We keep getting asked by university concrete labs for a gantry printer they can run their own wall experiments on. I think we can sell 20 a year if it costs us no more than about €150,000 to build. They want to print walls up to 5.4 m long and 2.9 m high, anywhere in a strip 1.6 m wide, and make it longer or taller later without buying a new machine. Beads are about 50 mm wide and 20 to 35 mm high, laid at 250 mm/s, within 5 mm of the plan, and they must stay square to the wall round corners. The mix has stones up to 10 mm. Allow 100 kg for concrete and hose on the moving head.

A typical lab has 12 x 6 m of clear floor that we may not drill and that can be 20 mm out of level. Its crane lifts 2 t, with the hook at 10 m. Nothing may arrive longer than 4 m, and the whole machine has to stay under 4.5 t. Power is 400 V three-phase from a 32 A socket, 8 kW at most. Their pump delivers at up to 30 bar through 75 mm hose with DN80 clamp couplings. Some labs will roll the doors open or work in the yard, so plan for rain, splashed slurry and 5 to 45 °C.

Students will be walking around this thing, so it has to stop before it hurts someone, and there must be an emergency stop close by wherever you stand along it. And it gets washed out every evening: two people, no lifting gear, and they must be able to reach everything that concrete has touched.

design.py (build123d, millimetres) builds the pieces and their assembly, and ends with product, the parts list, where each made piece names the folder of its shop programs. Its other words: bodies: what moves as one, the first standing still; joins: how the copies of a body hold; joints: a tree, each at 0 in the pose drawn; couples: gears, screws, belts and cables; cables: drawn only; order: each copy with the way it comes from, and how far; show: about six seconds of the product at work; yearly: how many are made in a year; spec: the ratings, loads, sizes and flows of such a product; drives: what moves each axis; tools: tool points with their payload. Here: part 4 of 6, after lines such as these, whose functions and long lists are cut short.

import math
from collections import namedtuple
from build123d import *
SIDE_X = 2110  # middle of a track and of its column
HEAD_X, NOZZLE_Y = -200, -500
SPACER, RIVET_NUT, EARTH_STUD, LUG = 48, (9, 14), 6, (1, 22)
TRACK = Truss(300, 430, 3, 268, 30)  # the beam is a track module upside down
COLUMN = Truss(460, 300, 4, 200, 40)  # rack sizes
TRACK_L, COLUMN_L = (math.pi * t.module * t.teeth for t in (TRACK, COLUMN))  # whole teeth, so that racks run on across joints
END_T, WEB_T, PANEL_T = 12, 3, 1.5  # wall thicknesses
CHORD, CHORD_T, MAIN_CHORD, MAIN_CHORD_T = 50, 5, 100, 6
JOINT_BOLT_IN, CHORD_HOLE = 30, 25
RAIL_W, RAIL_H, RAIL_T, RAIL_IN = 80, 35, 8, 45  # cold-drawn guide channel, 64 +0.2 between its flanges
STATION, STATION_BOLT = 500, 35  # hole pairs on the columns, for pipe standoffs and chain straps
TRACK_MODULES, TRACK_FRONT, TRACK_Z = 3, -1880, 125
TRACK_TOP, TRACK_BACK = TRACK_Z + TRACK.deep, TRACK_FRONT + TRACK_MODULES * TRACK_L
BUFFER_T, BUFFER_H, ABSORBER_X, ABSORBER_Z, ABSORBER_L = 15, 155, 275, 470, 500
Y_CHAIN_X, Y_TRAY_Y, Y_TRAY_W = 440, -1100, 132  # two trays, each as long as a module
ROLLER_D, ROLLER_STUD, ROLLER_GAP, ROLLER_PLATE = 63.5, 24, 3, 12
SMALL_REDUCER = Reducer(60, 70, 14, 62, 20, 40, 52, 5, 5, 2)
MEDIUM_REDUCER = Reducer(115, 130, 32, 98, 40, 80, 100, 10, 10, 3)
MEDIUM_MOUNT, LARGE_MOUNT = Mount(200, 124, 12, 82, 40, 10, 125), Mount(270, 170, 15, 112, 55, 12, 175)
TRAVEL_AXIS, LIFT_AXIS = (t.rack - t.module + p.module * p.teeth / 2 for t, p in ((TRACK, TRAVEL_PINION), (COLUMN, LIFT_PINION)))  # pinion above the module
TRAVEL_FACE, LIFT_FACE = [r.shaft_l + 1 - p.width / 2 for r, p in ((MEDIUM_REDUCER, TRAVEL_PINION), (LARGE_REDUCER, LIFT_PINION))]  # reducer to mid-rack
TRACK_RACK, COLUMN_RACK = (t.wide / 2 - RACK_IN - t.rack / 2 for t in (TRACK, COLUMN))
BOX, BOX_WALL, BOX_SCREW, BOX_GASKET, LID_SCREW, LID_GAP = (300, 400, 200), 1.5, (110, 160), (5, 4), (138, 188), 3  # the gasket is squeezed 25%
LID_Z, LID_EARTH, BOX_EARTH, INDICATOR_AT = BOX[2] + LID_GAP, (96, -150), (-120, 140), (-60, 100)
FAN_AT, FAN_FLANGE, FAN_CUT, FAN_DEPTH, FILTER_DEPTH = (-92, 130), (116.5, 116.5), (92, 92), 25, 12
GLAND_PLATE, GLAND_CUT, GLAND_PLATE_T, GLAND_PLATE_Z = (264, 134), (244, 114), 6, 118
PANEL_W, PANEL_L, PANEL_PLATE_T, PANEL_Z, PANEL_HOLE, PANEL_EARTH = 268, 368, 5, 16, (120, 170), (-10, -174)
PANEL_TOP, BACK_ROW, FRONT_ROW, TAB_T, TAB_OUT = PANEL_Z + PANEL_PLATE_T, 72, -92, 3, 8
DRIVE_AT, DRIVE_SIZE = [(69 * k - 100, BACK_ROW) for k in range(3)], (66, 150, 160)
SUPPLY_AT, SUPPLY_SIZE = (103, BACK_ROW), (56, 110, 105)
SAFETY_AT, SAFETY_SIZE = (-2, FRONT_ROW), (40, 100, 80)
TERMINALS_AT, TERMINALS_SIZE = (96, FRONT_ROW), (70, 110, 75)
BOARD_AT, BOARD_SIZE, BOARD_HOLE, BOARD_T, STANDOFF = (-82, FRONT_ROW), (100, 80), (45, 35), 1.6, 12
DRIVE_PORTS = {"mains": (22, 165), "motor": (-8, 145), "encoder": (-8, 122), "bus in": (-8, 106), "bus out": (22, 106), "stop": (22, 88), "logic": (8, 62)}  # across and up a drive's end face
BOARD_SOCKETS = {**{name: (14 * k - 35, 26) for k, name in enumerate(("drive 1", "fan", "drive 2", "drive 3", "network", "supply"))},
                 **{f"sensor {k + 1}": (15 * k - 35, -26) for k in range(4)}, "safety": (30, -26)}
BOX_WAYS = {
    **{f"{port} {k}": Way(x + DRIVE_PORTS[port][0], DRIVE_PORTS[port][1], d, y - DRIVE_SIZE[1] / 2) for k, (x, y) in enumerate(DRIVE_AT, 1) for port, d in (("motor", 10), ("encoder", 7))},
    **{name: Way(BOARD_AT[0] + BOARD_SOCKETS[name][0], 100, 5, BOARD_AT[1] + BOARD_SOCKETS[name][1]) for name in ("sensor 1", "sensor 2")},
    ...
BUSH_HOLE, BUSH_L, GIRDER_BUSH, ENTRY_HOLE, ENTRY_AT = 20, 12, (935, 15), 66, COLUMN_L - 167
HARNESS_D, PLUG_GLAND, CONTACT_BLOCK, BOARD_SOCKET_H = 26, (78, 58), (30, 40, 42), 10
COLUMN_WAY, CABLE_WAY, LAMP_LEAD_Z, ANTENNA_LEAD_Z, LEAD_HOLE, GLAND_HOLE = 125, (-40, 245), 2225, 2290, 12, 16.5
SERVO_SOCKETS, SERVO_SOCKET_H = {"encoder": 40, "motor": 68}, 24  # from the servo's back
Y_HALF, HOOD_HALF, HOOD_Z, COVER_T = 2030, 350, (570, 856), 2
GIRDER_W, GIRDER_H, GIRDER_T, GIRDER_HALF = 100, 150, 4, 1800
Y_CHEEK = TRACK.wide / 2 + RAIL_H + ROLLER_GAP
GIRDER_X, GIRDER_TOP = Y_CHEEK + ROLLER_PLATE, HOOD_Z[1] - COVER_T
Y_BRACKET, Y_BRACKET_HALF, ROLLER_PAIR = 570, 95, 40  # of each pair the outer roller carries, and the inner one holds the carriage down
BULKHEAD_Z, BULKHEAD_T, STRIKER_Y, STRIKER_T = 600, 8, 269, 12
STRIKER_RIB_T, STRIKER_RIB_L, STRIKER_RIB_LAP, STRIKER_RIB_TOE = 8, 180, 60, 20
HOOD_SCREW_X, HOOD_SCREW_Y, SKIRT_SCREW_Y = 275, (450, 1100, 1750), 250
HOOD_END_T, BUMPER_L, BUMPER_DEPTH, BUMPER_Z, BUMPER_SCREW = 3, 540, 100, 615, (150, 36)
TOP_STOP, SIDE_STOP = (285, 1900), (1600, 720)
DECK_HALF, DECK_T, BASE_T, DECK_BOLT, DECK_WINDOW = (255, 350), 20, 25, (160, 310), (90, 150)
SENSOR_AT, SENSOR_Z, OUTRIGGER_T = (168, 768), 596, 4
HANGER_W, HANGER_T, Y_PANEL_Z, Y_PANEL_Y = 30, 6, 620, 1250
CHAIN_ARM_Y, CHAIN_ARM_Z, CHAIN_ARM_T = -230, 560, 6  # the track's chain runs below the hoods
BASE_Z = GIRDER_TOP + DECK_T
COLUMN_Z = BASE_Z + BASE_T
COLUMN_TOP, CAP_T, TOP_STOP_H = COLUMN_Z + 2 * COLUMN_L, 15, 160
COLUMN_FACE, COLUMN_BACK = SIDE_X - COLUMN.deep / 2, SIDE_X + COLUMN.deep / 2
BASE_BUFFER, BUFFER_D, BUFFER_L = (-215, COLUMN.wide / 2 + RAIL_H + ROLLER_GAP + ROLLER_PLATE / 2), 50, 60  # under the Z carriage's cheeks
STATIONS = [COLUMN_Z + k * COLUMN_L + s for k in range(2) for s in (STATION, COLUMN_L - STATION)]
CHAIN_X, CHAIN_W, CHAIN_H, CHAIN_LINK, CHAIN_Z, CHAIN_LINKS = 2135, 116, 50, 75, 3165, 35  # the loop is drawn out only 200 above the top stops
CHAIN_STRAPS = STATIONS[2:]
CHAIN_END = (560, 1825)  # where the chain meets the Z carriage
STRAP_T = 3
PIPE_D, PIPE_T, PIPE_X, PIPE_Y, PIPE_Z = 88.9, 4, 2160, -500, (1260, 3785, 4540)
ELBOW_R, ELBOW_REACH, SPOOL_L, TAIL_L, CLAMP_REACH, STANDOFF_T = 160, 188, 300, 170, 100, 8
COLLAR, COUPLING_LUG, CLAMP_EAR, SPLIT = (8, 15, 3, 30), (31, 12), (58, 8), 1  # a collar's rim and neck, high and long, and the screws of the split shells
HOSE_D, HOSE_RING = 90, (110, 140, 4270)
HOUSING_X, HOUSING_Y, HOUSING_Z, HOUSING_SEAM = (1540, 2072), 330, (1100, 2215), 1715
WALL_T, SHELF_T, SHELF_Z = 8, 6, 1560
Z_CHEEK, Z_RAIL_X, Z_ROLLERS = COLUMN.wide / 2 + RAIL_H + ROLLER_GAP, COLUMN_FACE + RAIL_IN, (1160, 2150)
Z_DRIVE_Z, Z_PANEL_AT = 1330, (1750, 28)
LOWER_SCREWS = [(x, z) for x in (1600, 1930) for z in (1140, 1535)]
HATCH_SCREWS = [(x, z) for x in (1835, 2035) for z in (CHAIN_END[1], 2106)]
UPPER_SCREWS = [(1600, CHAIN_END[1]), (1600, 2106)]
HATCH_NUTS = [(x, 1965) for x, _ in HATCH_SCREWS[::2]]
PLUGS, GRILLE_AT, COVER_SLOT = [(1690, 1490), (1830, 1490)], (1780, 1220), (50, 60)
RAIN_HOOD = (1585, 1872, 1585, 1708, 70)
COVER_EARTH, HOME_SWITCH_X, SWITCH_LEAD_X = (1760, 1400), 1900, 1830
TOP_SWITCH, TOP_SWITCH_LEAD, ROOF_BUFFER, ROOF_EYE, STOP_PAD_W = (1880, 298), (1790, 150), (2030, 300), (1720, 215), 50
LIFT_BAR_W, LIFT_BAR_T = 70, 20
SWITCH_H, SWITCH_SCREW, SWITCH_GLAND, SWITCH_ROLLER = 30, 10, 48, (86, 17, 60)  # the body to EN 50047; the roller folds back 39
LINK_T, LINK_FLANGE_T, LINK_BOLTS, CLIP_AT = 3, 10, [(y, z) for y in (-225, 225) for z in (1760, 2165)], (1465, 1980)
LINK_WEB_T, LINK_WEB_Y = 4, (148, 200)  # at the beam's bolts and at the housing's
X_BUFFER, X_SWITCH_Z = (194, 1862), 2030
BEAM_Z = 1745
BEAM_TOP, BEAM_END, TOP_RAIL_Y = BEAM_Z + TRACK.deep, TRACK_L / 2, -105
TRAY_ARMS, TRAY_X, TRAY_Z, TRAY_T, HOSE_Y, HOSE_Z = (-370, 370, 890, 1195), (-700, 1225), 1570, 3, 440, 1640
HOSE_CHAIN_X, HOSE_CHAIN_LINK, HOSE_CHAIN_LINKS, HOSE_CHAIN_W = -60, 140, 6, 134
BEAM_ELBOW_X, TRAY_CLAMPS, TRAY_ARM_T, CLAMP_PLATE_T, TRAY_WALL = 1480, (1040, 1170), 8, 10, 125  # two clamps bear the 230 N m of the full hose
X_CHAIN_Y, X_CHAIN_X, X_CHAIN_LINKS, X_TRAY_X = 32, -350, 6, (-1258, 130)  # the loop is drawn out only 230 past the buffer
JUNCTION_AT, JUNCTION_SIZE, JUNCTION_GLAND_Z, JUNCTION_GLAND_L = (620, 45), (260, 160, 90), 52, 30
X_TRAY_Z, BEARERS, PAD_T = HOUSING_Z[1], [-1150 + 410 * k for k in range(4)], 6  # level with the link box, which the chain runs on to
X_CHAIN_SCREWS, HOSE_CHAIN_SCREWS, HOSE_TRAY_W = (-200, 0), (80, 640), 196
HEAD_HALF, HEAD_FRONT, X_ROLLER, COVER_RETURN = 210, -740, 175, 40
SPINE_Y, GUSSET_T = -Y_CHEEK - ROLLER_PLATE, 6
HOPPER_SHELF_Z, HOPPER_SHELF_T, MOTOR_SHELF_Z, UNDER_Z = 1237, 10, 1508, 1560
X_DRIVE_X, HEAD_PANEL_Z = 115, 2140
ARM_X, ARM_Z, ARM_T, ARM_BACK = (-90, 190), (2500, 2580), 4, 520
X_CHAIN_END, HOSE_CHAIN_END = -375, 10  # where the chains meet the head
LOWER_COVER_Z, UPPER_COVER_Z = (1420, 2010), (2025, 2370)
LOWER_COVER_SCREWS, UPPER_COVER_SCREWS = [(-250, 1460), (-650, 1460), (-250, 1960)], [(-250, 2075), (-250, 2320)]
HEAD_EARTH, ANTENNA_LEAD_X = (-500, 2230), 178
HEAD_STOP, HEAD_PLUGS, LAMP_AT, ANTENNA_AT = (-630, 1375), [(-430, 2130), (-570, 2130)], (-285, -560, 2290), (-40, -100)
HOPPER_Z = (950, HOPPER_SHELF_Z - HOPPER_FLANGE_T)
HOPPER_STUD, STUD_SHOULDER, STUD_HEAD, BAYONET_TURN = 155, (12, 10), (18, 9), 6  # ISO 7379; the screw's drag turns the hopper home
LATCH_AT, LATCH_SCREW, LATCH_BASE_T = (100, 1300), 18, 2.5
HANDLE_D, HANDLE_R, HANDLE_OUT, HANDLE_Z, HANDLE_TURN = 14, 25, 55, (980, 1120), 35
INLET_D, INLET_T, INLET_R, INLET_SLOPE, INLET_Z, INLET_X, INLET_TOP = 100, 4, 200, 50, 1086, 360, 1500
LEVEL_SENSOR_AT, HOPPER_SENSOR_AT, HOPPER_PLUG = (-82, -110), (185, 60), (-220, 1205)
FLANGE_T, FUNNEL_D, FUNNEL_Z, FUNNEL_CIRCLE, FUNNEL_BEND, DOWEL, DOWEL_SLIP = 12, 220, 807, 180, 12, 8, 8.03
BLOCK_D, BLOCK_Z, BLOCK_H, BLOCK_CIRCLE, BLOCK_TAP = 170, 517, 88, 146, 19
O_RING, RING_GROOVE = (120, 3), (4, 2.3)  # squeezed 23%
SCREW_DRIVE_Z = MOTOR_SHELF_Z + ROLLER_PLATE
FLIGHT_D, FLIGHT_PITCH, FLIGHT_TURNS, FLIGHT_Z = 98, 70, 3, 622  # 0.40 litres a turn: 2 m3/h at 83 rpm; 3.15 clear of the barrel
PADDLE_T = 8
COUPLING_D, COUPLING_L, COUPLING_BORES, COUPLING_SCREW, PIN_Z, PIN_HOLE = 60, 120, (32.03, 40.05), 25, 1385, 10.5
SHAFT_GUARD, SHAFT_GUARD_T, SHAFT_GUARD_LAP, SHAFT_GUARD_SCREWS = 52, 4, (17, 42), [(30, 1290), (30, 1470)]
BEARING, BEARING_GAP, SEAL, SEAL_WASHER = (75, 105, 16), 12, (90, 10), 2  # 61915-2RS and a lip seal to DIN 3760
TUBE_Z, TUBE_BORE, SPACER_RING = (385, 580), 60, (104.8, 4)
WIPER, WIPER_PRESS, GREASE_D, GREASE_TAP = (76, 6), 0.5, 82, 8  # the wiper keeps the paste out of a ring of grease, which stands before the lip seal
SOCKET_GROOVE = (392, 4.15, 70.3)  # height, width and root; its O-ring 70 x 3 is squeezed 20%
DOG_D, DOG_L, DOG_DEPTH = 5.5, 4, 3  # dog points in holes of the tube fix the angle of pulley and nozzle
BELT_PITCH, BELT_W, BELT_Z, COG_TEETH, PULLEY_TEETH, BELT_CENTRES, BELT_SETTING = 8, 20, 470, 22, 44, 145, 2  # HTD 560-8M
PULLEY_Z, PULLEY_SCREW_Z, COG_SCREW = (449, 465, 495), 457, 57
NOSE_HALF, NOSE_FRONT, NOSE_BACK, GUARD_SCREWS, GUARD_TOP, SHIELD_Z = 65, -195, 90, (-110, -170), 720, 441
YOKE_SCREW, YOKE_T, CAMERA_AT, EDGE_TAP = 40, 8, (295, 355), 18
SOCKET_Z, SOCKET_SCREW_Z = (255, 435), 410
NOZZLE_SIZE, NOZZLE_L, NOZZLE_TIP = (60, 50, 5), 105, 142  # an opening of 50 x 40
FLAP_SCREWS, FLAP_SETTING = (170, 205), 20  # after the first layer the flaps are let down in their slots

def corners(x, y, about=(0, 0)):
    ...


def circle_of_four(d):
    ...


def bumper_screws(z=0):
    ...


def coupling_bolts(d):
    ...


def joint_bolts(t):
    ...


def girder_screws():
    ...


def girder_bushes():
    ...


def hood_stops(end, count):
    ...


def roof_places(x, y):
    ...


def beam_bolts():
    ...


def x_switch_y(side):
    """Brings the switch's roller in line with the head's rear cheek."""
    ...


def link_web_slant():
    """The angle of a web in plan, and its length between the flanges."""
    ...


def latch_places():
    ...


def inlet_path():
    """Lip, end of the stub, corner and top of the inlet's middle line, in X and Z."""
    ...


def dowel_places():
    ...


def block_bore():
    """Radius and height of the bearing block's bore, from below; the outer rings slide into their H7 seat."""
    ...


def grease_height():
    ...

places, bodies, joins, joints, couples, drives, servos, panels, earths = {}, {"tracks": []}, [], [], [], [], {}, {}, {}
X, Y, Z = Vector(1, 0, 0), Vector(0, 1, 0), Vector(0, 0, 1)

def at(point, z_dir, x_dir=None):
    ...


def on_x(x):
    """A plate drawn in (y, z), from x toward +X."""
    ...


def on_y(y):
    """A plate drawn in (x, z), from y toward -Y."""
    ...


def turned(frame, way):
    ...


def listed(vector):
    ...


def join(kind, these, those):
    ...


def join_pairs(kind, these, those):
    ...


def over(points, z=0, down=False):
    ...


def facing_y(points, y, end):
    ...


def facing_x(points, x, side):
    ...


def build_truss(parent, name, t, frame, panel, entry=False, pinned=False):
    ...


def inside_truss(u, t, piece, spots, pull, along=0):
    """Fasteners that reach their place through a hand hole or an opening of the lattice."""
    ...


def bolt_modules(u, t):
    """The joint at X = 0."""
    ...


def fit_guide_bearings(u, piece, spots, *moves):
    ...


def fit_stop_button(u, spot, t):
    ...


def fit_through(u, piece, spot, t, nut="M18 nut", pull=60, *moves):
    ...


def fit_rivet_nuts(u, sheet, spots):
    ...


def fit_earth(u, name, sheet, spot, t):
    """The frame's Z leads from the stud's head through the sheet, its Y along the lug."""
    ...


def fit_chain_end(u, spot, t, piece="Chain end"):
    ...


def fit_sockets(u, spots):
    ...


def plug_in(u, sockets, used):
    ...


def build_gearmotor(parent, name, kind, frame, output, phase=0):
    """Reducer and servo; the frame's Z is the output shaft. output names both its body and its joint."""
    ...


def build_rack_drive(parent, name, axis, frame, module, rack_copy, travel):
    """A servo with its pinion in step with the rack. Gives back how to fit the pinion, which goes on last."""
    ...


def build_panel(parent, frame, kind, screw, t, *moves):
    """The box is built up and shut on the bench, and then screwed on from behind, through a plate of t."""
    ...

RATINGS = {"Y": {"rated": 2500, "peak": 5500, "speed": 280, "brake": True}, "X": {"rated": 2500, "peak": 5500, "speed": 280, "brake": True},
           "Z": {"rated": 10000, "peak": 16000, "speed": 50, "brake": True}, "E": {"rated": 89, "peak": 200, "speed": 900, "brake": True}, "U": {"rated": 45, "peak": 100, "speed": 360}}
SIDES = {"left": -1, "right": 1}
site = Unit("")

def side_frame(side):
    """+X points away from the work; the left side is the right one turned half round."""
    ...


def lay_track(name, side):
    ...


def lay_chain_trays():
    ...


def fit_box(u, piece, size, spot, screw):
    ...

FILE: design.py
def build_y_carriage(track, name, side, modules):
    u, both = track.sub(f"{name} Y carriage", body="gantry"), (-1, 1)
    tubes = [at((v * (GIRDER_X + GIRDER_W / 2), 0, GIRDER_TOP - GIRDER_H / 2), Z, Y * -v) for v in both]
    girders = u.put("Girder", tubes)
    strikers = u.put("Striker bulkhead", [on_y(STRIKER_T - STRIKER_Y), on_y(STRIKER_Y)], -Z * 450)
    join("weld", strikers, girders + u.put("Y drive web", [on_x(TRAVEL_FACE - TRACK_RACK - MEDIUM_MOUNT.t - ROLLER_PLATE)], Z * 400))
    ribs = u.put("Striker rib", [at((-GIRDER_X - GIRDER_W - STRIKER_RIB_T / 2, end * (STRIKER_Y - STRIKER_T), 0), X * -end, Y * -end) for end in both], -X * 100)
    join_pairs("weld", ribs, strikers)
    join("weld", ribs, girders[:1])
    for end in both:
        brackets = u.put("Roller bracket", [on_x(x) * Pos(end * Y_BRACKET, 0) for x in (-GIRDER_X, Y_CHEEK)], -Z * 450)
        bulkhead = u.put("Roller bulkhead", [on_y(end * Y_BRACKET + BULKHEAD_T / 2)], Z * 400)
        join_pairs("weld", brackets, girders)
        join("weld", bulkhead, brackets + u.put("Sensor outrigger", [Pos(SENSOR_AT[0], end * SENSOR_AT[1], SENSOR_Z) * Rot(0, 0, 90 - 90 * end)], Y * end * 200))
    join("weld", u.put("Panel hanger", [Pos(0, Y_PANEL_Y + end * BOX_SCREW[1], 0) for end in both], -Z * 200), girders)
    join("weld", u.put("Deck", [Pos(0, 0, GIRDER_TOP)], Z * 100), girders)
    if side < 0:
        join("weld", u.put("Track chain arm", [Pos()], X * 100), girders[1:])
        fit_chain_end(u, at((Y_CHAIN_X, CHAIN_ARM_Y + CHAIN_LINK / 2, CHAIN_ARM_Z - CHAIN_ARM_T), -Z, -Y), CHAIN_ARM_T)
    for girder, tube in zip(girders, tubes):
        fit_rivet_nuts(u.within(tube), [girder], over(girder_screws(), GIRDER_H / 2))
        join("press", [girder], u.within(tube).offer("Cable bush", facing_y(girder_bushes(), -GIRDER_W / 2, -1), 50))
    rollers = [at((v * Y_CHEEK, end * (Y_BRACKET - up * ROLLER_PAIR), TRACK_TOP - RAIL_IN), X * v, Y * v * up) for v in both for end in both for up in both]
    fit_guide_bearings(u, "Eccentric guide bearing" if side < 0 else "Floating guide bearing", rollers, -Z * 150)
    for end in both:
        fit_through(u, "Rail sensor", Pos(SENSOR_AT[0], end * SENSOR_AT[1], SENSOR_Z + OUTRIGGER_T), OUTRIGGER_T, pull=300)
    rack_copy = f"Track rack-{len(places['Track rack']) - (0 if side < 0 else TRACK_MODULES - 1)}"
    fit_pinion = build_rack_drive(u, f"{name} Y", "Y", at((TRAVEL_FACE - TRACK_RACK, 0, TRACK_TOP + TRAVEL_AXIS), -X, -Y), track.frame * modules[0], rack_copy, 600)
    build_panel(u, Pos(0, Y_PANEL_Y, Y_PANEL_Z), f"{name.capitalize()} Y", "Cover screw", HANGER_T, Z * 400)
    track.fit(u, Y * side * (TRACK_FRONT - Y_HALF))
    fit_pinion(track, Z * 400)
    for end, frame in ((-1, modules[0]), (1, modules[-1] * Pos(TRACK_L, 0, 0))):
        y, top = frame.position.Y, joint_bolts(TRACK)[1::2]
        track.put("Buffer plate", [on_y(y + BUFFER_T * (end > 0))], Y * end * 300)
        track.within(frame).offer("Joint bolt", facing_x(top, end * BUFFER_T, end), 300)
        inside_truss(track.within(frame), TRACK, "M16 nut", facing_x(top, -end * END_T, -end), 60)
        track.offer("Shock absorber", facing_y([(-ABSORBER_X, ABSORBER_Z)], y, -end), 100, -X * 80)
        track.offer("M16 nut", facing_y([(-ABSORBER_X, ABSORBER_Z)], y + end * BUFFER_T, end), 300)
    carriage = track.within(body="gantry")
    for end in both:
        front = end * side < 0
        cover = carriage.sub(f"{name} {'front' if front else 'rear'} hood")
        join("weld", cover.put(cover.name.capitalize(), [Pos()]), cover.put("Hood end", [on_y(end * Y_HALF + HOOD_END_T * (end < 0))], Y * end * 100))
        cover.offer("Bumper", facing_y([(0, BUMPER_Z)], end * Y_HALF, end), 100)
        cover.offer("Cover screw", facing_y(bumper_screws(BUMPER_Z), end * (Y_HALF + TAB_T), end), 100)
        cover.offer("M6 nut", facing_y(bumper_screws(BUMPER_Z), end * (Y_HALF - HOOD_END_T), -end), 40, -Z * 150)
        for spot in over(hood_stops(end, 1 + front), HOOD_Z[1]) + [at((-HOOD_HALF, end * SIDE_STOP[0], SIDE_STOP[1]), -X)]:
            fit_stop_button(cover, spot, COVER_T)
        carriage.fit(cover, Z * 500)
        carriage.offer("Cover screw", over([(v * HOOD_SCREW_X, end * y) for v in both for y in HOOD_SCREW_Y], HOOD_Z[1]), 100)
    carriage.put("Skirt", [Pos(), Rot(0, 0, 180)], Z * 400)
    carriage.offer("Cover screw", over(corners(HOOD_SCREW_X, SKIRT_SCREW_Y), HOOD_Z[1]), 100)


def column_frame(z):
    return at((COLUMN_BACK, 0, z), -X, Z)


def raise_column(name, side):
    u = site.within(side_frame(side), "gantry")
    foot, lower = u.within(Pos(SIDE_X, 0, 0)), u.within(column_frame(COLUMN_Z))
    foot.put("Base plate", [Pos(0, 0, BASE_Z)], Z * 100)
    foot.offer("Joint bolt", over(corners(*DECK_BOLT), COLUMN_Z), 100)
    foot.offer("Rubber buffer", over([(BASE_BUFFER[0], end * BASE_BUFFER[1]) for end in (-1, 1)], COLUMN_Z), 100)
    u.fit(build_truss(u, f"{name} lower column", COLUMN, column_frame(COLUMN_Z), "Column panel", pinned=True), Z * 500)
    inside_truss(lower, COLUMN, "Base bolt", facing_x(joint_bolts(COLUMN), END_T, 1), 80)
    u.fit(build_truss(u, f"{name} upper column", COLUMN, column_frame(COLUMN_Z + COLUMN_L), "Column panel", entry=True), Z * 500)
    bolt_modules(lower.within(Pos(COLUMN_L, 0, 0)), COLUMN)


def build_z_carriage(parent, name, side):
    u, both, top = parent.sub(f"{name} Z carriage", side_frame(side)), (-1, 1), SHELF_Z + SHELF_T
    wall = u.put("Housing wall", [on_x(HOUSING_X[0])])
    floor = u.put("Housing floor", [Pos(0, 0, HOUSING_Z[0])], X * 100)
    web = u.put("Z drive web", [on_y(COLUMN_RACK - LIFT_FACE + LARGE_MOUNT.t + ROLLER_PLATE)], Z * 1200)
    shelf = u.put("Housing shelf", [Pos(0, 0, SHELF_Z)], X * 600)
    cheeks = u.put("Z cheek", [on_y(-Z_CHEEK)], -Y * 200)
    bar = u.put("Lifting bar", [Pos(ROOF_EYE[0], 0, HOUSING_Z[1] - SHELF_T - LIFT_BAR_T)], Y * 200)
    cheeks += u.put("Z cheek", [on_y(Z_CHEEK + ROLLER_PLATE)], Y * 200)
    roof = u.put("Housing roof", [Pos(0, 0, HOUSING_Z[1] - SHELF_T)], Z * 100)
    join("weld", wall, floor + web + shelf + cheeks + roof)
    join("weld", cheeks, floor + shelf + roof)
    join("weld", cheeks, bar)  # MAG fillets of 8 under the bar and up its edges; its top stays flat for the roof
    join("weld", web, floor + shelf)
    build_panel(u, Pos(*Z_PANEL_AT, top), "Z", "Cover screw", SHELF_T, Z * 4, X * 600)
    fit_guide_bearings(u, "Guide bearing", [at((Z_RAIL_X, end * Z_CHEEK, z), Y * end, Z) for end in both for z in Z_ROLLERS], X * 200)
    rack_copy = "Column rack-1" if side < 0 else "Column rack-3"
    fit_pinion = build_rack_drive(u, f"{name} Z", "Z", at((COLUMN_FACE - LIFT_AXIS, COLUMN_RACK - LIFT_FACE, Z_DRIVE_Z), Y, -Z), u.frame * column_frame(COLUMN_Z), rack_copy, 600)
    fit_switch(u, at((HOME_SWITCH_X, 0, HOUSING_Z[0]), -Z, -Y))
    fit_through(u, "Cable gland", at((SWITCH_LEAD_X, 0, HOUSING_Z[0]), -Z), SHELF_T, "Gland nut", 30, X * 400)
    fit_switch(u, Pos(*TOP_SWITCH, HOUSING_Z[1]))
    fit_through(u, "Cable gland", Pos(*TOP_SWITCH_LEAD, HOUSING_Z[1]), SHELF_T, "Gland nut", 30, X * 400)
    u.offer("Rubber buffer", over(roof_places(*ROOF_BUFFER), HOUSING_Z[1]), 100)
    for spot in over(roof_places(*ROOF_EYE), HOUSING_Z[1]):
        u.step(u.place("Load ring bolt", [spot]) + u.place("Load ring", [spot]), Z * 100)  # tightened to 150 N m
    for end in both:
        u.offer("Hex spacer", facing_y(LOWER_SCREWS + UPPER_SCREWS + HATCH_SCREWS, end * (Z_CHEEK + ROLLER_PLATE), end), 100)
    return u, fit_pinion


def fit_switch(u, spot):
    u = u.within(spot)
    u.step(u.place("Limit switch", [Pos()]) + u.place("Limit switch lever", [Pos()]), Z * 100)
    u.offer("Switch screw", over([(0, -SWITCH_SCREW), (0, SWITCH_SCREW)], SWITCH_H), 100)


def build_link_box(parent, name, side):
    u = parent.sub(f"{name} link box", side_frame(side))
    flanges = u.put("Beam flange", [on_x(BEAM_END)]) + u.put("Housing flange", [on_x(HOUSING_X[0] - LINK_FLANGE_T)], X * 100)
    middle, slant = (BEAM_END + HOUSING_X[0]) / 2, link_web_slant()[0]
    webs = u.put("Link web", [Pos(middle, end * sum(LINK_WEB_Y) / 2, 0) * Rot(0, 0, end * slant) * on_y(LINK_WEB_T / 2) for end in (-1, 1)], Z * 600)
    shell = u.put("Link shell", [Pos()], Z * 600)
    join("weld", flanges, webs + shell)
    join("weld", webs, shell)
    u.offer("Rubber buffer", facing_x([(side * X_BUFFER[0], X_BUFFER[1])], BEAM_END, -1), 100)
    fit_switch(u, at((BEAM_END, x_switch_y(side), X_SWITCH_Z), -X, -Z))
    clip = at((CLIP_AT[0], -side * HOUSING_Y, CLIP_AT[1]), Y * -side, X)
    fit_rivet_nuts(u, shell, [clip])
    u.offer("Cable clip", [clip], 100)
    u.offer("Cover screw", [clip * Pos(0, 0, 3)], 100)
    return u


def build_extruder(head):
    u, r, both = head.within(Pos(0, NOZZLE_Y, 0)), MEDIUM_REDUCER, (-1, 1)
    frame = at((0, 0, SCREW_DRIVE_Z), -Z, -Y)
    gearmotor = build_gearmotor(u, "E", "Screw", frame, "E")
    gearmotor.hinge("E", "head", "E")
    drives.append({"joint": "E", "by": gearmotor.motor, **RATINGS["E"]})
    shaft_end = gearmotor.within(Pos(0, 0, r.nose), "E")
    shaft_end.put("Screw coupling", [Pos()], Z * 200)
    shaft_end.offer("Set screw", [at((-r.shaft / 2 - 12 + 0.01, 0, COUPLING_SCREW), -X)], 100)
    u.fit(gearmotor, Z * 1200)
    u.within(frame).offer("Medium reducer screw", over(circle_of_four(r.circle), ROLLER_PLATE), 180, X * 300)
    screw = u.sub("screw", body="E")
    shaft = screw.put("Screw shaft", [Rot(0, 0, 90)])
    join("weld", shaft, screw.put("Screw flight", [Pos(0, 0, FLIGHT_Z)], -Z * 300) + screw.put("Paddle", [Rot(0, 0, turn) * on_x(-PADDLE_T / 2) for turn in (0, 180)], Z * 700))
    u.fit(screw, -Z * 300)
    u.within(body="E").offer("Cross pin", facing_x([(0, PIN_Z)], COUPLING_D / 2, 1), 90, -Y * 300)
    u.within(body="E").offer("Cross pin nut", facing_x([(0, PIN_Z)], -COUPLING_D / 2, -1), 40, -Y * 300)
    u.put("Front shaft guard", [Pos()], -Y * 300)
    for v in both:
        u.offer("Short cover screw", facing_x(SHAFT_GUARD_SCREWS, v * (SHAFT_GUARD + SHAFT_GUARD_T + COVER_T), v), 40, -Y * 300)
    fit_through(u, "Level sensor", Pos(*LEVEL_SENSOR_AT, HOPPER_SHELF_Z + HOPPER_SHELF_T), HOPPER_SHELF_T)
    u.offer("Hopper sensor", over([HOPPER_SENSOR_AT], HOPPER_SHELF_Z + HOPPER_SHELF_T), 60)
    u.offer("Hopper stud", over(corners(HOPPER_STUD, HOPPER_STUD), HOPPER_SHELF_Z, True), 100)

    hopper, slope, (lip_x, lip_z) = u.sub("hopper"), Rot(0, 90 - INLET_SLOPE, 0), inlet_path()[0]
    outlet = hopper.put("Funnel flange", [Pos(0, 0, FUNNEL_Z - FLANGE_T)])
    skirt = hopper.put("Funnel skirt", [Pos(0, 0, FUNNEL_Z)], Z * 100)
    funnel = hopper.put("Funnel", [Pos()], Z * 200)
    shell = hopper.put("Hopper shell", [Pos()], Z * 100)
    stub = hopper.offer("Inlet stub", [Pos(lip_x, 0, lip_z) * slope], 300)
    inlet = hopper.put("Hopper inlet", [Pos()], turned(slope, Z * 300))
    rim = hopper.offer("Inlet collar", [at((INLET_X, 0, INLET_TOP), -Z)], -60)
    join("weld", outlet, skirt + funnel)  # TIG, ground smooth inside
    join("weld", skirt, funnel)
    join("weld", inlet, stub + rim)
    join("weld", shell, funnel + stub + hopper.put("Plug tab", [Pos(0, 0, HOPPER_PLUG[1])], -Y * 100))
    for turn in (HANDLE_TURN, HANDLE_TURN + 180):
        join("weld", shell, hopper.within(Rot(0, 0, turn)).put("Hopper handle", [Pos()], X * 100))
    join("weld", shell, hopper.put("Hopper flange", [Pos(0, 0, HOPPER_Z[1])], Z * 400))
    join("press", outlet, hopper.offer("Barrel dowel", over(dowel_places(), FUNNEL_Z - 2, True), 60))
    hopper.offer("Head plug", over([(0, HOPPER_PLUG[0])], HOPPER_PLUG[1], True), 60)
    hopper.offer("M22 nut", over([(0, HOPPER_PLUG[0])], HOPPER_PLUG[1] + WEB_T), 13, -Y * 100)
    barrel = u.sub("barrel")
    tube = barrel.put("Barrel", [Pos(0, 0, BLOCK_Z + BLOCK_H + FLANGE_T)])
    join("weld", tube, barrel.put("Barrel foot flange", [Pos(0, 0, BLOCK_Z + BLOCK_H)], -Z * 100) + barrel.put("Barrel top flange", [Pos(0, 0, FUNNEL_Z - 2 * FLANGE_T)], Z * 100))
    barrel.put("O-ring", [Pos(0, 0, FUNNEL_Z - FLANGE_T - RING_GROOVE[1] / 2)], Z * 50)
    hopper.fit(barrel, -Z * 100)
    for v in both:
        hopper.offer("Flange bolt", over([p for p in circle_of_four(FUNNEL_CIRCLE) if p[0] * v > 0], FUNNEL_Z - 2 * FLANGE_T, True), 40, X * v * 200)

    swivel, spindle = u.sub("swivel"), u.sub("spindle", body="U")
    bearing_block = swivel.put("Bearing block", [Pos(0, 0, BLOCK_Z)])
    shoulder = BLOCK_Z + block_bore()[2][1]
    swivel.offer("Grease nipple", facing_x([(0, BLOCK_Z + grease_height())], -BLOCK_D / 2, -1), 50)
    join("press", bearing_block, swivel.put("Wiper", [Pos(0, 0, TUBE_Z[1] - WIPER_PRESS)], -Z * 100) + swivel.put("Lip seal", [Pos(0, 0, shoulder)], -Z * 100))
    swivel.put("Seal washer", [Pos(0, 0, shoulder - SEAL_WASHER)], -Z * 100)
    nozzle_tube = spindle.put("Nozzle tube", [Pos()])
    for z, way in ((BLOCK_Z, -Z), (BLOCK_Z + BEARING[2] + BEARING_GAP, Z)):
        if way is Z:
            spindle.within(body="head").put("Bearing spacer", [Pos(0, 0, z - BEARING_GAP)], Z * 200)
        rings = spindle.step(spindle.place("Nozzle bearing inner ring", [Pos(0, 0, z)]) + spindle.place("Nozzle bearing outer ring", [Pos(0, 0, z)], "head"), way * 200)
        join("press", nozzle_tube, rings[:1])
    swivel.fit(spindle, -Z * 100)
    swivel.hinge("U", "head", "U", Pos(0, 0, BLOCK_Z), range=[-360, 360])
    swivel.put("O-ring", [Pos(0, 0, BLOCK_Z + BLOCK_H - RING_GROOVE[1] / 2)], Z * 50)
    hopper.fit(swivel, -Z * 100)
    for v in both:
        hopper.offer("Block screw", over([p for p in circle_of_four(BLOCK_CIRCLE) if p[0] * v > 0], BLOCK_Z + BLOCK_H + FLANGE_T), 40, X * v * 200)
    plate, frame = u.sub("nozzle plate"), at((0, -BELT_CENTRES, BLOCK_Z), -Z, Y)
    plate.put("Nozzle plate", [Pos(0, 0, BLOCK_Z - FLANGE_T)])
    gearmotor = build_gearmotor(plate, "U", "Nozzle", frame, "U cog")
    gearmotor.hinge("U cog", "head", "U cog")
    drives.append({"joint": "U", "by": gearmotor.motor, **RATINGS["U"]})
    plate.fit(gearmotor, Z * 100)
    plate.within(frame).offer("Small reducer screw", over(circle_of_four(SMALL_REDUCER.circle), FLANGE_T), 100)
    cog = plate.within(frame, "U cog").put("Cog", [Pos()], Z * 100)
    plate.within(frame, "U cog").offer("Cog set screw", [at((-SMALL_REDUCER.shaft / 2 - 10 + 0.01, 0, COG_SCREW), -X)], 200)
    hopper.fit(plate, -Z * 400)
    hopper.offer("Block screw", over(circle_of_four(BLOCK_CIRCLE), BLOCK_Z - FLANGE_T, True), 250)
    turning = hopper.within(body="U")
    pulley = turning.put("Nozzle pulley", [Pos()], -Z * 200)
    dogs = lambda z: [at((v * (BEARING[0] / 2 - DOG_DEPTH), 0, z), X * v) for v in both]
    turning.offer("Dog screw", dogs(PULLEY_SCREW_Z), 100)
    belt = hopper.place("Toothed belt", [Pos(0, 0, BELT_Z)])
    hopper.steps.append({"put": belt, "in_place": "wound"})  # it is endless, and is slipped over the pulleys with the plate slid back
    couples.append({"follows": "U cog", "drive": "U", "between": cog + pulley, "belt": belt[0]})
    guard, shield, edge = u.sub("guard"), u.sub("shield"), BLOCK_Z - FLANGE_T / 2
    join("weld", guard.put("Motor guard", [Pos()]), guard.put("Guard lid", [Pos(0, 0, GUARD_TOP)], Z * 50))
    join("weld", shield.put("Belt shield", [Pos()]), shield.put("Shield front", [on_y(NOSE_FRONT - 7)], -Y * 50))
    hopper.fit(guard, -Y * 200)
    hopper.fit(shield, -Z * 200)
    for v in both:
        hopper.offer("Cover screw", facing_x([(y, edge) for y in GUARD_SCREWS], v * (NOSE_HALF + 2 * COVER_T), v), 100)
    hopper.put("Camera yoke", [on_y(NOSE_BACK + YOKE_T)], Y * 200)
    hopper.offer("Camera", facing_y([(v * CAMERA_AT[0], CAMERA_AT[1]) for v in both], NOSE_BACK, -1), 300)
    for piece, (x, z) in (("Camera screw", CAMERA_AT), ("Long cover screw", (YOKE_SCREW, edge))):
        hopper.offer(piece, facing_y([(v * x, z) for v in both], NOSE_BACK + YOKE_T, 1), 200)
    nozzle = u.sub("nozzle", body="U")
    join("weld", nozzle.put("Nozzle socket", [Pos()]), nozzle.put("Nozzle", [Pos()], -Z * 100))
    for v in both:
        nozzle.put("Smoothing flap", [on_x(v * (NOZZLE_SIZE[0] + WEB_T) / 2 - WEB_T / 2)], X * v * 100)
        nozzle.offer("Flap screw", facing_x([(0, z) for z in FLAP_SCREWS], v * (NOZZLE_SIZE[0] / 2 + WEB_T), v), 100)
    turning.put("Socket O-ring", [Pos(0, 0, SOCKET_GROOVE[0] + SOCKET_GROOVE[1] / 2)], -Z * 50)
    hopper.fit(nozzle, -Z * 100)
    turning.offer("Nozzle clamp screw", dogs(SOCKET_SCREW_Z), 60, -Z * 400)
    u.fit(hopper, -Z * 950, turn={"at": listed(u.frame.position), "axis": listed(Z), "angle": -BAYONET_TURN})
    for spot in [spot for v in both for spot in facing_x(latch_places(), v * HEAD_HALF, v)]:
        latch = head.within(spot)
        latch.step(latch.place("Hopper latch", [Pos()]) + latch.place("Hopper latch lever", [Pos()]), Z * 60)
        latch.offer("Latch screw", over([(v * LATCH_SCREW, 0) for v in both], LATCH_BASE_T), 60)
    couple_pipe(u, rim, Pos(INLET_X, 0, INLET_TOP) * Rot(0, 0, 90), "Inlet hose tail", size="Inlet")


def build_head(parent):
    u, both, top = parent.sub("head", Pos(HEAD_X, 0, 0), "head"), (-1, 1), BEAM_TOP + RAIL_H + ROLLER_GAP
    spine = u.put("Spine", [on_y(-Y_CHEEK)])
    under = u.put("Under plate", [Pos(0, 0, UNDER_Z)], Y * 100)
    cheek = u.put("Rear cheek", [on_y(-SPINE_Y)], Y * 100)
    ribs = u.put("Under rib", [on_x(x) for x in (10 - HEAD_HALF, HEAD_HALF - 18)], Z * 1200)
    shelves = u.put("Hopper shelf", [Pos(0, NOZZLE_Y, HOPPER_SHELF_Z)], -Y * 100) + u.put("Motor shelf", [Pos(0, NOZZLE_Y, MOTOR_SHELF_Z)], -Y * 100)
    gussets = u.put("Head gusset", [on_x(-HEAD_HALF)], -X * 100) + u.put("Head gusset", [on_x(HEAD_HALF - GUSSET_T)], X * 100)
    arm = u.put("Hose chain arm", [Pos()], Z * 200)
    join("weld", spine, under + ribs + shelves + gussets + arm + u.put("Top roller plate", [Pos(0, 0, top)], Y * 500))
    join("weld", arm, u.put("Beam chain arm", [Pos(0, X_CHAIN_Y, ARM_Z[0] - CHAIN_ARM_T)], -X * 600))
    join("weld", cheek, under + ribs)
    join("weld", shelves, gussets + u.put("Rear shaft guard", [Pos(0, NOZZLE_Y, 0)], -Y * 300))
    join("press", shelves[:1], u.put("Steady bush", [Pos(0, NOZZLE_Y, HOPPER_SHELF_Z + HOPPER_SHELF_T)], Z * 50, -Y * 300))
    for v in both:
        u.offer("Guide bearing", spots := [at((v * X_ROLLER, end * Y_CHEEK, BEAM_Z + RAIL_IN), Y * end, X) for end in both] + [Pos(v * X_ROLLER, TOP_RAIL_Y, top)], -45, X * v * 150)
        u.offer("Guide bearing nut", [s * Pos(0, 0, ROLLER_PLATE) for s in spots], 130)
        fit_stop_button(u, facing_x([HEAD_STOP], v * HEAD_HALF, v)[0], GUSSET_T)
    fit_chain_end(u, at((X_CHAIN_END, X_CHAIN_Y, ARM_Z[0] - CHAIN_ARM_T), -Z, X), CHAIN_ARM_T)
    fit_chain_end(u, Pos(HOSE_CHAIN_END, HOSE_Y, ARM_Z[1]), ARM_T, "Hose chain end")
    join("press", spine, u.offer("Cable bush", facing_y([(ANTENNA_LEAD_X, ANTENNA_LEAD_Z)], -Y_CHEEK, 1), 50))
    join("press", shelves[:1], u.offer("Cable bush", [Pos(CABLE_WAY[0], NOZZLE_Y + CABLE_WAY[1], HOPPER_SHELF_Z + HOPPER_SHELF_T)], 50))
    fit_through(u, "Antenna", Pos(*ANTENNA_AT, ARM_Z[1]), ARM_T)
    fit_pinion = build_rack_drive(u, "X", "X", at((X_DRIVE_X, -TRACK_RACK - TRAVEL_FACE, BEAM_Z - TRAVEL_AXIS), Y, Z), BEAM_FRAME, f"Track rack-{len(places['Track rack'])}", 700)
    build_extruder(u)
    build_panel(u, on_y(SPINE_Y) * Pos(0, HEAD_PANEL_Z), "Head", "Long cover screw", ROLLER_PLATE, -Y * 600)
    cover, outside = u.sub("upper cover"), HEAD_HALF + COVER_T
    shell = cover.put("Upper head cover", [Pos()])
    flank = cover.put("Upper head side", [on_x(-outside)], -X * 100)
    lid = cover.put("Head lid", [Pos(0, 0, UPPER_COVER_Z[1])], Z * 50)
    join("weld", shell, flank + lid + cover.put("Seam strip", [Pos()], -Z * 100))
    join("weld", flank, lid + cover.put("Lamp bracket", [Pos(*LAMP_AT) * Pos(0, 0, -OUTRIGGER_T)], -X * 100))
    join("weld", lid, cover.put("Vent cowl", [Pos()], Z * 100))
    fit_through(cover, "Cable gland", facing_x([(LAMP_AT[1], LAMP_LEAD_Z)], -outside, -1)[0], COVER_T, "Gland nut")
    fit_earth(cover, "head cover", flank, at((-outside, *HEAD_EARTH), X, -Y), COVER_T)
    fit_through(cover, "Signal lamp", Pos(*LAMP_AT), OUTRIGGER_T, "M22 nut")
    sockets = fit_sockets(cover, facing_x(HEAD_PLUGS, -outside, -1))
    u.fit(cover, -Y * 700)
    cover = u.sub("lower cover")
    join("weld", cover.put("Lower head cover", [Pos()]), cover.put("Lower head side", [on_x(-outside)], -X * 100))
    u.fit(cover, -Y * 700)
    for v in both:
        u.offer("Short cover screw", facing_x(LOWER_COVER_SCREWS + UPPER_COVER_SCREWS, v * outside, v), 40)
    return u, fit_pinion, sockets


def hang_beam():
    u = site.sub("bridge", body="beam")
    u.fit(build_truss(u, "beam", TRACK, BEAM_FRAME, "Beam panel"))
    chain = u.within(Pos(0, X_CHAIN_Y, X_TRAY_Z))
    chain.put("Beam chain", [Pos(X_CHAIN_X, 0, TRAY_T)], Z * 100)
    chain.offer("Chain screw", over([(x, 0) for x in X_CHAIN_SCREWS], 0, True), 600)
    fit_box(u, "Junction box", JUNCTION_SIZE, Pos(*JUNCTION_AT, BEAM_TOP + PAD_T), "Tab screw")
    head, fit_pinion, sockets = build_head(u)
    u.fit(head, -X * 1800)
    fit_pinion(u, Z * 385, -X * 400)
    lift_pinions = []
    for name, side in SIDES.items():
        view, end = u.within(side_frame(side)), u.within(BEAM_FRAME * Pos(BEAM_END * (1 + side), 0, 0))
        u.fit(build_link_box(u, name, side), X * side * 300)
        view.offer("Joint bolt", facing_x(beam_bolts(), BEAM_END + LINK_FLANGE_T, 1), 80, -Z * 600)
        inside_truss(end, TRACK, "M16 nut", facing_x(joint_bolts(TRACK), -side * END_T, -side), 60)
        carriage, fit_lift_pinion = build_z_carriage(u, name, side)
        u.fit(carriage, X * side * 300)
        view.offer("Joint bolt", facing_x(LINK_BOLTS, HOUSING_X[0] - LINK_FLANGE_T, -1), 80, -Z * 600)
        for y, z in LINK_BOLTS:
            view.offer("M16 nut", facing_x([(y, z)], HOUSING_X[0] + WALL_T, 1), 30, Z * (1960 - z), X * 200, Y * math.copysign(300, y))
        lift_pinions.append(fit_lift_pinion)
    u.put("Hose chain", [Pos(HOSE_CHAIN_X, HOSE_Y, TRAY_Z + TRAY_T)], Z * 100, Y * 300)
    u.offer("Chain screw", over([(x, HOSE_Y) for x in HOSE_CHAIN_SCREWS], TRAY_Z, True), 100)
    run, low, x = u.sub("pipe"), HOSE_Z - ELBOW_REACH, BEAM_ELBOW_X - ELBOW_REACH
    piece, spool, ends = weld_pipe(run, "Pipe spool", at((x, HOSE_Y, HOSE_Z), -X))
    run.fit(piece)
    for clamp_x in TRAY_CLAMPS:
        clamp_pipe(run, spool, at((clamp_x, HOSE_Y, HOSE_Z), X, -Y))
    couple_pipe(run, ends[1:], at((x - SPOOL_L, HOSE_Y, HOSE_Z), -X, Y), "Hose tail")
    elbow = couple_pipe(run, ends[:1], at((x, HOSE_Y, HOSE_Z), X, Y), "Pipe elbow", -Z)
    couple_pipe(run, elbow, at((BEAM_ELBOW_X, HOSE_Y, low), -Z, X), "Hose tail")
    u.fit(run, Z * 900)
    u.offer("Tray clamp bolt", facing_y([(x, HOSE_Z) for x in TRAY_CLAMPS], HOSE_Y - CLAMP_REACH - TRAY_T - CLAMP_PLATE_T, -1), 60, -Z * 200)
    site.fit(u, Z * 6000)
    for fit_lift_pinion in lift_pinions:
        fit_lift_pinion(site, Z * 400)
    plug_in(site.within(head.frame, "head"), sockets, (True, True))


PIPE_LENGTHS = {"Lower riser": PIPE_Z[1] - PIPE_Z[0], "Upper riser": PIPE_Z[2] - PIPE_Z[1], "Pipe spool": SPOOL_L}


def weld_pipe(parent, piece, spot):
    u = parent.sub(piece.lower())
    tube = u.put(piece, [spot])
    ends = u.offer("Pipe collar", [spot, spot * Pos(0, 0, PIPE_LENGTHS[piece]) * Rot(180, 0, 0)], -60)
    join("weld", tube, ends)
    return u, tube, ends


def couple_pipe(u, before, spot, piece, bend=None, size="Pipe", stations=()):
    """A gasket on the collar of a pipe, the next piece in it, and the shells round both. Gives back that piece's far end."""
    view, bolts, face = u.within(spot), coupling_bolts(PIPE_D if size == "Pipe" else INLET_D), COUPLING_LUG[1] + SPLIT / 2
    view.put(f"{size} gasket", [Pos()], Z * 60)
    if piece in PIPE_LENGTHS:
        weldment, tube, ends = weld_pipe(u, piece, spot)
        for station in stations:
            clamp_pipe(weldment, tube, station)
        u.fit(weldment, turned(spot, Z * 60))
    else:
        ends = u.offer(piece, [at(spot.position, turned(spot, Z), bend) if bend else spot], 60) if piece else []
    for v in (1, -1):
        join("clamp", view.put(f"{size} coupling shell", [Rot(0, 0, 90 - 90 * v)], Y * v * 70), before + ends[:1])
    view.offer("Coupling bolt", facing_y(bolts, face, 1), 60)
    view.offer("M10 nut", facing_y(bolts, -face, -1), 40)
    return ends[-1:]


def clamp_pipe(u, tube, spot):
    u, (y, t) = u.within(spot), CLAMP_EAR
    join("clamp", tube, u.put("Pipe clamp", [Pos()], X * 100) + u.put("Pipe clamp strap", [Rot(0, 0, 180)], -X * 100))
    u.offer("Pipe clamp screw", facing_x([(-y, 0), (y, 0)], -t - SPLIT / 2, -1), 100)


def bolt_to_column(u, piece, heights, end, t):
    u.put(piece, [Pos(0, 0, z) for z in heights], Y * end * 200)
    bolts = [(z - COLUMN_Z + k * STATION_BOLT, CHORD_HOLE) for z in heights for k in (-1, 1)]
    column = u.within(column_frame(COLUMN_Z))
    column.offer("Bracket bolt", facing_y(bolts, end * (COLUMN.wide / 2 + t), end), 400)
    inside_truss(column, COLUMN, "M12 nut", facing_y(bolts, end * (COLUMN.wide / 2 - CHORD_T), -end), 40)

def finish_side(name, side):
    u, both = site.within(side_frame(side), "gantry"), (-1, 1)
    cap = u.sub(f"{name} top cap", Pos(0, 0, COLUMN_TOP))
    plate = cap.put("Top cap", [Pos(SIDE_X, 0, 0)])
    stops = cap.put("Top stop", [on_y(y) * Pos(Z_RAIL_X, 0) for y in (-Z_CHEEK, Z_CHEEK + ROLLER_PLATE)], -Z * 50)
    join("weld", plate, stops)
    join_pairs("weld", stops, cap.put("Stop pad", over(roof_places(Z_RAIL_X, Z_CHEEK + ROLLER_PLATE + STOP_PAD_W / 2), -TOP_STOP_H), -Z * 50))
    u.fit(cap, Z * 300)
    top = u.within(column_frame(COLUMN_TOP))
    top.offer("Joint bolt", facing_x(joint_bolts(COLUMN), CAP_T, 1), 100)
    inside_truss(top, COLUMN, "M16 nut", facing_x(joint_bolts(COLUMN), -END_T, -1), 60)
    top.offer("Eyebolt", facing_x([(0, COLUMN.deep / 2)], CAP_T, 1), 100)
    u.offer("Column chain", [at((CHAIN_X, COLUMN.wide / 2 + PANEL_T, CHAIN_Z), Y, Z)], 200)
    bolt_to_column(u, "Chain strap", CHAIN_STRAPS, 1, STRAP_T)
    u.offer("Chain screw", facing_y([(CHAIN_X, z) for z in CHAIN_STRAPS], COLUMN.wide / 2 + PANEL_T + CHAIN_H + STRAP_T, 1), 100)
    housing = u.within(body="beam")
    for end, word in ((-1, "hatch"), (1, "chain")):
        y, cover = end * HOUSING_Y, housing.sub(f"{name} lower {word} cover")
        sheet = cover.put(f"Lower {word} cover", [Pos()])
        join("weld", sheet, cover.put("Rain hood", [Pos(sum(RAIN_HOOD[:2]) / 2, y, 0) * Rot(0, 0, 90 - 90 * end)], Y * end * 100))
        fit_earth(cover, (name, end), sheet, facing_y([COVER_EARTH], y, -end)[0], COVER_T)
        sockets = fit_sockets(cover, facing_y(PLUGS, y, end))
        housing.fit(cover, Y * end * 70, X * 900)
        upper = housing.put(f"Upper {word} cover", [Pos()], Y * end * 200)
        if end < 0:
            fit_rivet_nuts(housing, upper, facing_y(HATCH_NUTS, y, end))
        housing.offer("Cover screw", facing_y(LOWER_SCREWS + UPPER_SCREWS, y, end), 100)
        plug_in(housing, sockets, (end > 0 > side, end > 0 or side > 0))
    housing.put("Hatch", [on_y(-HOUSING_Y)], -Y * 100)
    housing.put("Column chain arm", [Pos()], Y * 100)
    housing.offer("Cover screw", facing_y(HATCH_SCREWS + HATCH_NUTS, -HOUSING_Y - COVER_T, -1) + facing_y(HATCH_SCREWS[1::2], HOUSING_Y, 1), 100)
    housing.offer("Long cover screw", facing_y(HATCH_SCREWS[::2], HOUSING_Y + STANDOFF_T, 1), 100)
    fit_chain_end(housing, at((CHAIN_X, CHAIN_END[0] + CHAIN_H / 2, CHAIN_END[1] - CHAIN_LINK / 2), -Y, Z), STANDOFF_T)


def fit_riser():
    u, low, far = site.within(body="gantry"), PIPE_Z[0] - ELBOW_REACH, PIPE_X - 2 * ELBOW_REACH
    bolt_to_column(u, "Pipe standoff", STATIONS[:3], -1, STANDOFF_T)
    run, spot = u.sub("riser"), lambda z, way=Z: at((PIPE_X, PIPE_Y, z), way, X)
    piece, upper, ends = weld_pipe(run, "Upper riser", spot(PIPE_Z[1]))
    arm = piece.put("Hose arm", [on_y(PIPE_Y + 4) * Pos(PIPE_X, 0)], -X * 100)
    join("weld", arm, upper + piece.put("Hose ring", [Pos(far, PIPE_Y, HOSE_RING[2])], Z * 50))
    run.fit(piece)
    clamp_pipe(run, upper, spot(STATIONS[2]))
    lower = couple_pipe(run, ends[:1], spot(PIPE_Z[1], -Z), "Lower riser", stations=[spot(z) for z in STATIONS[:2]])
    elbow = couple_pipe(run, lower, spot(PIPE_Z[0], -Z), "Pipe elbow", X)
    spool = couple_pipe(run, elbow, at((PIPE_X + ELBOW_REACH, PIPE_Y, low), X, Y), "Pipe spool")
    couple_pipe(run, spool, at((PIPE_X + ELBOW_REACH + SPOOL_L, PIPE_Y, low), X, Y), None)  # takes the pump's DN80 hose
    elbow = couple_pipe(run, ends[1:], spot(PIPE_Z[2]), "Pipe elbow", -X)
    elbow = couple_pipe(run, elbow, at((PIPE_X - ELBOW_REACH, PIPE_Y, PIPE_Z[2] + ELBOW_REACH), -X, Z), "Pipe elbow", -Z)
    couple_pipe(run, elbow, at((far, PIPE_Y, PIPE_Z[2]), -Z, X), "Hose tail")
    u.fit(run, -Y * 500)
    u.offer("Clamp bolt", facing_x([(PIPE_Y, z) for z in STATIONS[:3]], PIPE_X + CLAMP_REACH + STANDOFF_T, 1), 100)


BEAM_FRAME = at((-BEAM_END, 0, BEAM_TOP), -Z, X)
for side_name, side_sign in SIDES.items():
    laid, laid_modules = lay_track(side_name, side_sign)
    if side_sign < 0:
        lay_chain_trays()
    build_y_carriage(laid, side_name, side_sign, laid_modules)
    raise_column(side_name, side_sign)
hang_beam()
for side_name, side_sign in SIDES.items():
    finish_side(side_name, side_sign)
fit_riser()


# ======== Cables and hoses
# Supply rails
#   400 V 3~ 32 A with earth, EtherCAT and Ethernet come from the operator stand, which holds the controller and the safety PLC, to the supply inlet on the left track.
#     One harness (5 x 6 mm2 and two data cables) leads on from terminal strip to terminal strip: left Y, left Z, the beam's junction box; from there to the head,
#     and to right Z and right Y. Outside the five sealed boxes there is only sheathed cable, closed plugs, and 24 V.
#   400 V 10 A, from each terminal strip's breaker: that box's servo drives (6 A, 18 A peak) and its power supply, by 4 x 1.5 mm2.
#   Earth, 6 mm2: from the inlet to the stud on its tray, from each terminal strip to the studs on its panel, box and lid, and from each cover's socket to the stud on that cover.
#   24 V 10 A, from each box's power supply through its board, which has a fuse for each outlet: 3 A for a drive's logic and brake (1.5 A), 2 A each for the safety module (0.5 A),
#     the network switch (0.8 A), the fan (0.2 A) and the sensors with the lamp (0.2 A). The head draws 6.2 A, the other boxes 2.3 A.
# Commands
#   EtherCAT runs from each terminal strip through the safety module and the drives, and back to the strip for the next box.
#   Each safety module watches its own buttons and the hopper sensor on two channels, and its safety edges by their end resistors; it reports over EtherCAT (FSoE).
#     On a stop, or if the bus fails, all drives brake along their ramp, close their brakes and then lose their torque (SS1, SBC, STO). Only the stand's reset frees them.
# Consumers
#   Y servos (2 A, 6 A peak) and Z servos (4.5 A, 13.5 A peak): the drive in their carriage; the motor cable (4 x 1.5 + 2 x 0.75 mm2) carries the brake, the other the encoder.
#   E, U and X servos: the head's first, second and third drive, likewise; U passes the hopper's plug. The screw can't turn while the hopper is off.
#   Rail sensors, Z limit switches, level sensor and lamp: the boards' sensor sockets, on to the safety module's IO-Link ports, which also switch the lamp and its beeper.
#   X limit switches: the beam's junction box, spare cores to the head's terminal strip, and the third and fourth sensor socket of its board.
#   Cameras (48 V by PoE, unplugged at their bodies when the hopper comes off) and antenna: the head's network switch, whose uplink goes to the terminal strip.
cables = []
CREAM, RED, YELLOW, GREEN, SILVER, BAND_D = "#e4dcc0 rubber", "#c02a20 rubber", "#e0b020 rubber", "#2f8a48 rubber", "#c9cbcd rubber", 44


def way(u, *points, radius=None):
    return [(u.body, (u.frame * Pos(p)).position, radius) for p in points]


def cable(d, corners, radius=None, finish="black rubber"):
    """Straight runs with rounded corners."""
    corners = [c for c, after in zip(corners, corners[1:]) if (c[1] - after[1]).length > 0.1] + corners[-1:]
    points = [p for _, p, _ in corners]
    runs = [b - a for a, b in zip(points, points[1:])]
    reach = [0] + [max(d, (own or radius or 4.5 * d) * math.tan(math.radians(a.get_angle(b)) / 2)) for a, b, (_, _, own) in zip(runs, runs[1:], corners[1:])] + [0]
    room = [min(1, run.length / (a + b or 1)) for run, a, b in zip(runs, reach, reach[1:])]
    stations = [(*corners[0][:2], runs[0])]
    for k, (body, p, _) in enumerate(corners[1:-1], 1):
        stations += [(body, p + run.normalized() * side * reach[k] * min(room[k - 1:k + 1]), run) for side, run in ((-1, runs[k - 1]), (1, runs[k]))]
    stations.append((*corners[-1][:2], runs[-1]))
    kept = stations[:1] + [s for s, after in zip(stations[1:], stations[2:]) if min((s[1] - other[1]).length for other in (after, stations[0])) > d / 2] + stations[-1:]
    cables.append({"d": d, "finish": finish, "through": [[body, listed(p), listed(run.normalized())] for body, p, run in kept]})


def to_board(box, socket, high):
    x, y = (a + b for a, b in zip(BOARD_AT, BOARD_SOCKETS[socket]))
    return way(box, (x, y, high), (x, y, PANEL_Z + STANDOFF + BOARD_T + BOARD_SOCKET_H))


def to_drive(box, k, port, lead=20):
    (dx, z), (x, y) = DRIVE_PORTS[port], DRIVE_AT[k]
    return way(box, (x + dx, y - DRIVE_SIZE[1] / 2 - lead, z), (x + dx, y - DRIVE_SIZE[1] / 2, z))


def to_top(box, place, size, dx, dy, high):
    x, y = place[0] + dx, place[1] + dy
    return way(box, (x, y, high), (x, y, PANEL_TOP + size[2]))


def to_terminals(box, dx, dy, high):
    return to_top(box, TERMINALS_AT, TERMINALS_SIZE, dx, dy, high)


def from_face(box, place, size, dx, z, lead):
    """Out of the face that a unit turns to the aisle between the two rows."""
    toward = -math.copysign(1, place[1])
    x, y = place[0] + dx, place[1] + toward * size[1] / 2
    return way(box, (x, y, z), (x, y + toward * lead, z))


def into_box(box, name, lead):
    """From a point before the gland plate to the cable's terminal."""
    x, z, _, end = BOX_WAYS[name]
    return way(box, (x, -BOX[1] / 2 - GLAND_PLATE_T - lead, z)) + (to_board(box, name, z) if name in BOARD_SOCKETS else way(box, (x, end, z)))


def from_servo(name, port, lead):
    view, s = servos[name]
    z = SERVO_SOCKETS[port] - s.length
    return way(view, (0, s.flange / 2 + SERVO_SOCKET_H, z), (0, s.flange / 2 + SERVO_SOCKET_H + lead, z))


def wire_earth(name, lead, onward):
    cable(5, way(earths[name], (0, 0, 0), (0, lead, 0)) + onward, finish="#8fae2a rubber")


def wire_panel(box, count):
    terminals, supply, safety, (x, y) = (box, TERMINALS_AT, TERMINALS_SIZE), (box, SUPPLY_AT, SUPPLY_SIZE), (box, SAFETY_AT, SAFETY_SIZE), TERMINALS_AT
    wire_earth((box.name, "panel"), 30, way(box, (x - 26, PANEL_EARTH[1], 45), (x - 26, y - TERMINALS_SIZE[1] / 2, 45)))
    wire_earth((box.name, "box"), 20, to_terminals(box, 14, BOX_EARTH[0] - y, BOX_EARTH[1] + LUG[1] + 20))
    wire_earth((box.name, "lid"), 40, to_terminals(box, 0, 10, 150))
    cable(7, from_face(*terminals, 20, 80, 0) + from_face(*supply, x + 20 - SUPPLY_AT[0], 80, 0))
    cable(6, from_face(*supply, -15, 52, 46) + way(box, (-30, -29, 52)) + to_board(box, "supply", 70), finish=RED)
    cable(5, to_board(box, "safety", 62)[::-1] + way(box, (SAFETY_AT[0] - SAFETY_SIZE[0] / 2, BOARD_AT[1] + BOARD_SOCKETS["safety"][1], 62)), finish=RED)
    cable(4, to_board(box, "fan", 108)[::-1] + way(box, (BOX_WALL + FAN_DEPTH - BOX[0] / 2, BOARD_AT[1] + BOARD_SOCKETS["fan"][1], 108)), finish=RED)
    cable(5, from_face(*terminals, -24, 40, 20) + from_face(*safety, 8, 40, 25)[::-1], finish=GREEN)
    onward = from_face(*safety, -12, 96, 15)
    for k in range(count):
        cable(9, to_terminals(box, -22, 20 * k - 20, DRIVE_PORTS["mains"][1])[::-1] + to_drive(box, k, "mains", 40))
        cable(5, to_board(box, f"drive {k + 1}", 62 + 8 * k)[::-1] + way(box, (-40, -23, 78)) * (k == 2) + to_drive(box, k, "logic"), finish=RED)
        cable(5, from_face(*safety, (-14, -7, 12)[k], DRIVE_PORTS["stop"][1], 19) + to_drive(box, k, "stop"), finish=YELLOW)
        cable(5, onward + to_drive(box, k, "bus in", 24 if k == 0 else 16), finish=GREEN)
        onward = to_drive(box, k, "bus out", 16)[::-1]
    cable(5, onward + way(box, (x - 8, -19, 114)) + to_terminals(box, 0, 42, 114), finish=GREEN)


def wire_servo(name, box, k, leads, power, encoder):
    cable(10, from_servo(name, "motor", leads[0]) + power + into_box(box, f"motor {k}", leads[2]), finish="#e07018 rubber")
    cable(7, from_servo(name, "encoder", leads[1]) + encoder + into_box(box, f"encoder {k}", leads[3]), finish=GREEN)


def wire_y_carriage(name, side):
    u, box, block_z = site.within(side_frame(side) * Pos(SIDE_X, 0, 0), "gantry"), panels[f"{name} Y carriage"], GIRDER_TOP - CONTACT_BLOCK[2]
    wall = COVER_T + CONTACT_BLOCK[2] / 2 - HOOD_HALF
    tube, bush_y, bush_z, floor = GIRDER_X + GIRDER_W / 2, GIRDER_BUSH[0], GIRDER_TOP - GIRDER_H / 2 + GIRDER_BUSH[1], GIRDER_TOP - GIRDER_H + GIRDER_T + 4

    def through_girder(v, to, dz):
        return way(u, (v * tube, bush_y, bush_z + dz), (v * tube, bush_y + math.copysign(200, to - bush_y), floor), (v * tube, to, floor))

    wire_panel(box, 1)
    wire_servo(f"{name} Y", box, 1, (50, 35, 400, 300), way(u, (105, 200, 740), (105, 330, 785), (-95, 470, 760)), way(u, (88, 200, 720), (88, 330, 705), (-95, 480, 705)))
    for end, k in ((-1, "1"), (1, "2")):
        x, y, stop_y = SENSOR_AT[0], end * SENSOR_AT[1], end * SIDE_STOP[0]
        across = way(u, (x - 40, -bush_y, bush_z), (tube, -bush_y, bush_z)) + through_girder(1, 200 - bush_y, 0)[::-1] + way(u, (x - 40, bush_y, bush_z), (-140, 860, bush_z), (-140, 880, 720))
        cable(5, way(u, (x, y, SENSOR_Z + OUTRIGGER_T + 40), (x, y, 670)) + (across if end < 0 else way(u, (-100, 900, 670))) + into_box(box, "sensor " + k, 60))
        turn = [(wall, y, SIDE_STOP[1]) for y in (end * (GIRDER_HALF + 50), stop_y + end * CONTACT_BLOCK[1] / 2)]
        rise = way(u, (BOX_WAYS["stop " + k].x, bush_y, bush_z + 3.2 * end))
        cable(6, into_box(box, "stop " + k, 80)[::-1] + rise + through_girder(-1, end * (GIRDER_HALF + 50), 3.2 * end) + way(u, *turn))
        last, low = [(wall, stop_y, SIDE_STOP[1] - CONTACT_BLOCK[0] / 2), (wall, stop_y, 670), (-TOP_STOP[0], end * (TOP_STOP[1] - 8), 670)], SIDE_STOP[1] + 20
        for x, y in hood_stops(end, 1 + (end * side < 0)):
            cable(6, way(u, *last, (x, y - end * 8, low + 20 * (x < 0)), (x, y - end * 8, block_z)))
            last = [(x, y + end * 8, block_z), (x, y + end * 8, low)]
        cable(6, way(u, *last, (0, end * (Y_HALF - 70), BUMPER_Z), (0, end * (Y_HALF - 6), BUMPER_Z)))


def to_plug(u, x, y):
    """Up into a harness plug on a Z carriage."""
    return way(u, (x, y * (HOUSING_Y + PLUG_GLAND[1]), PLUGS[0][1] - PLUG_GLAND[0]))
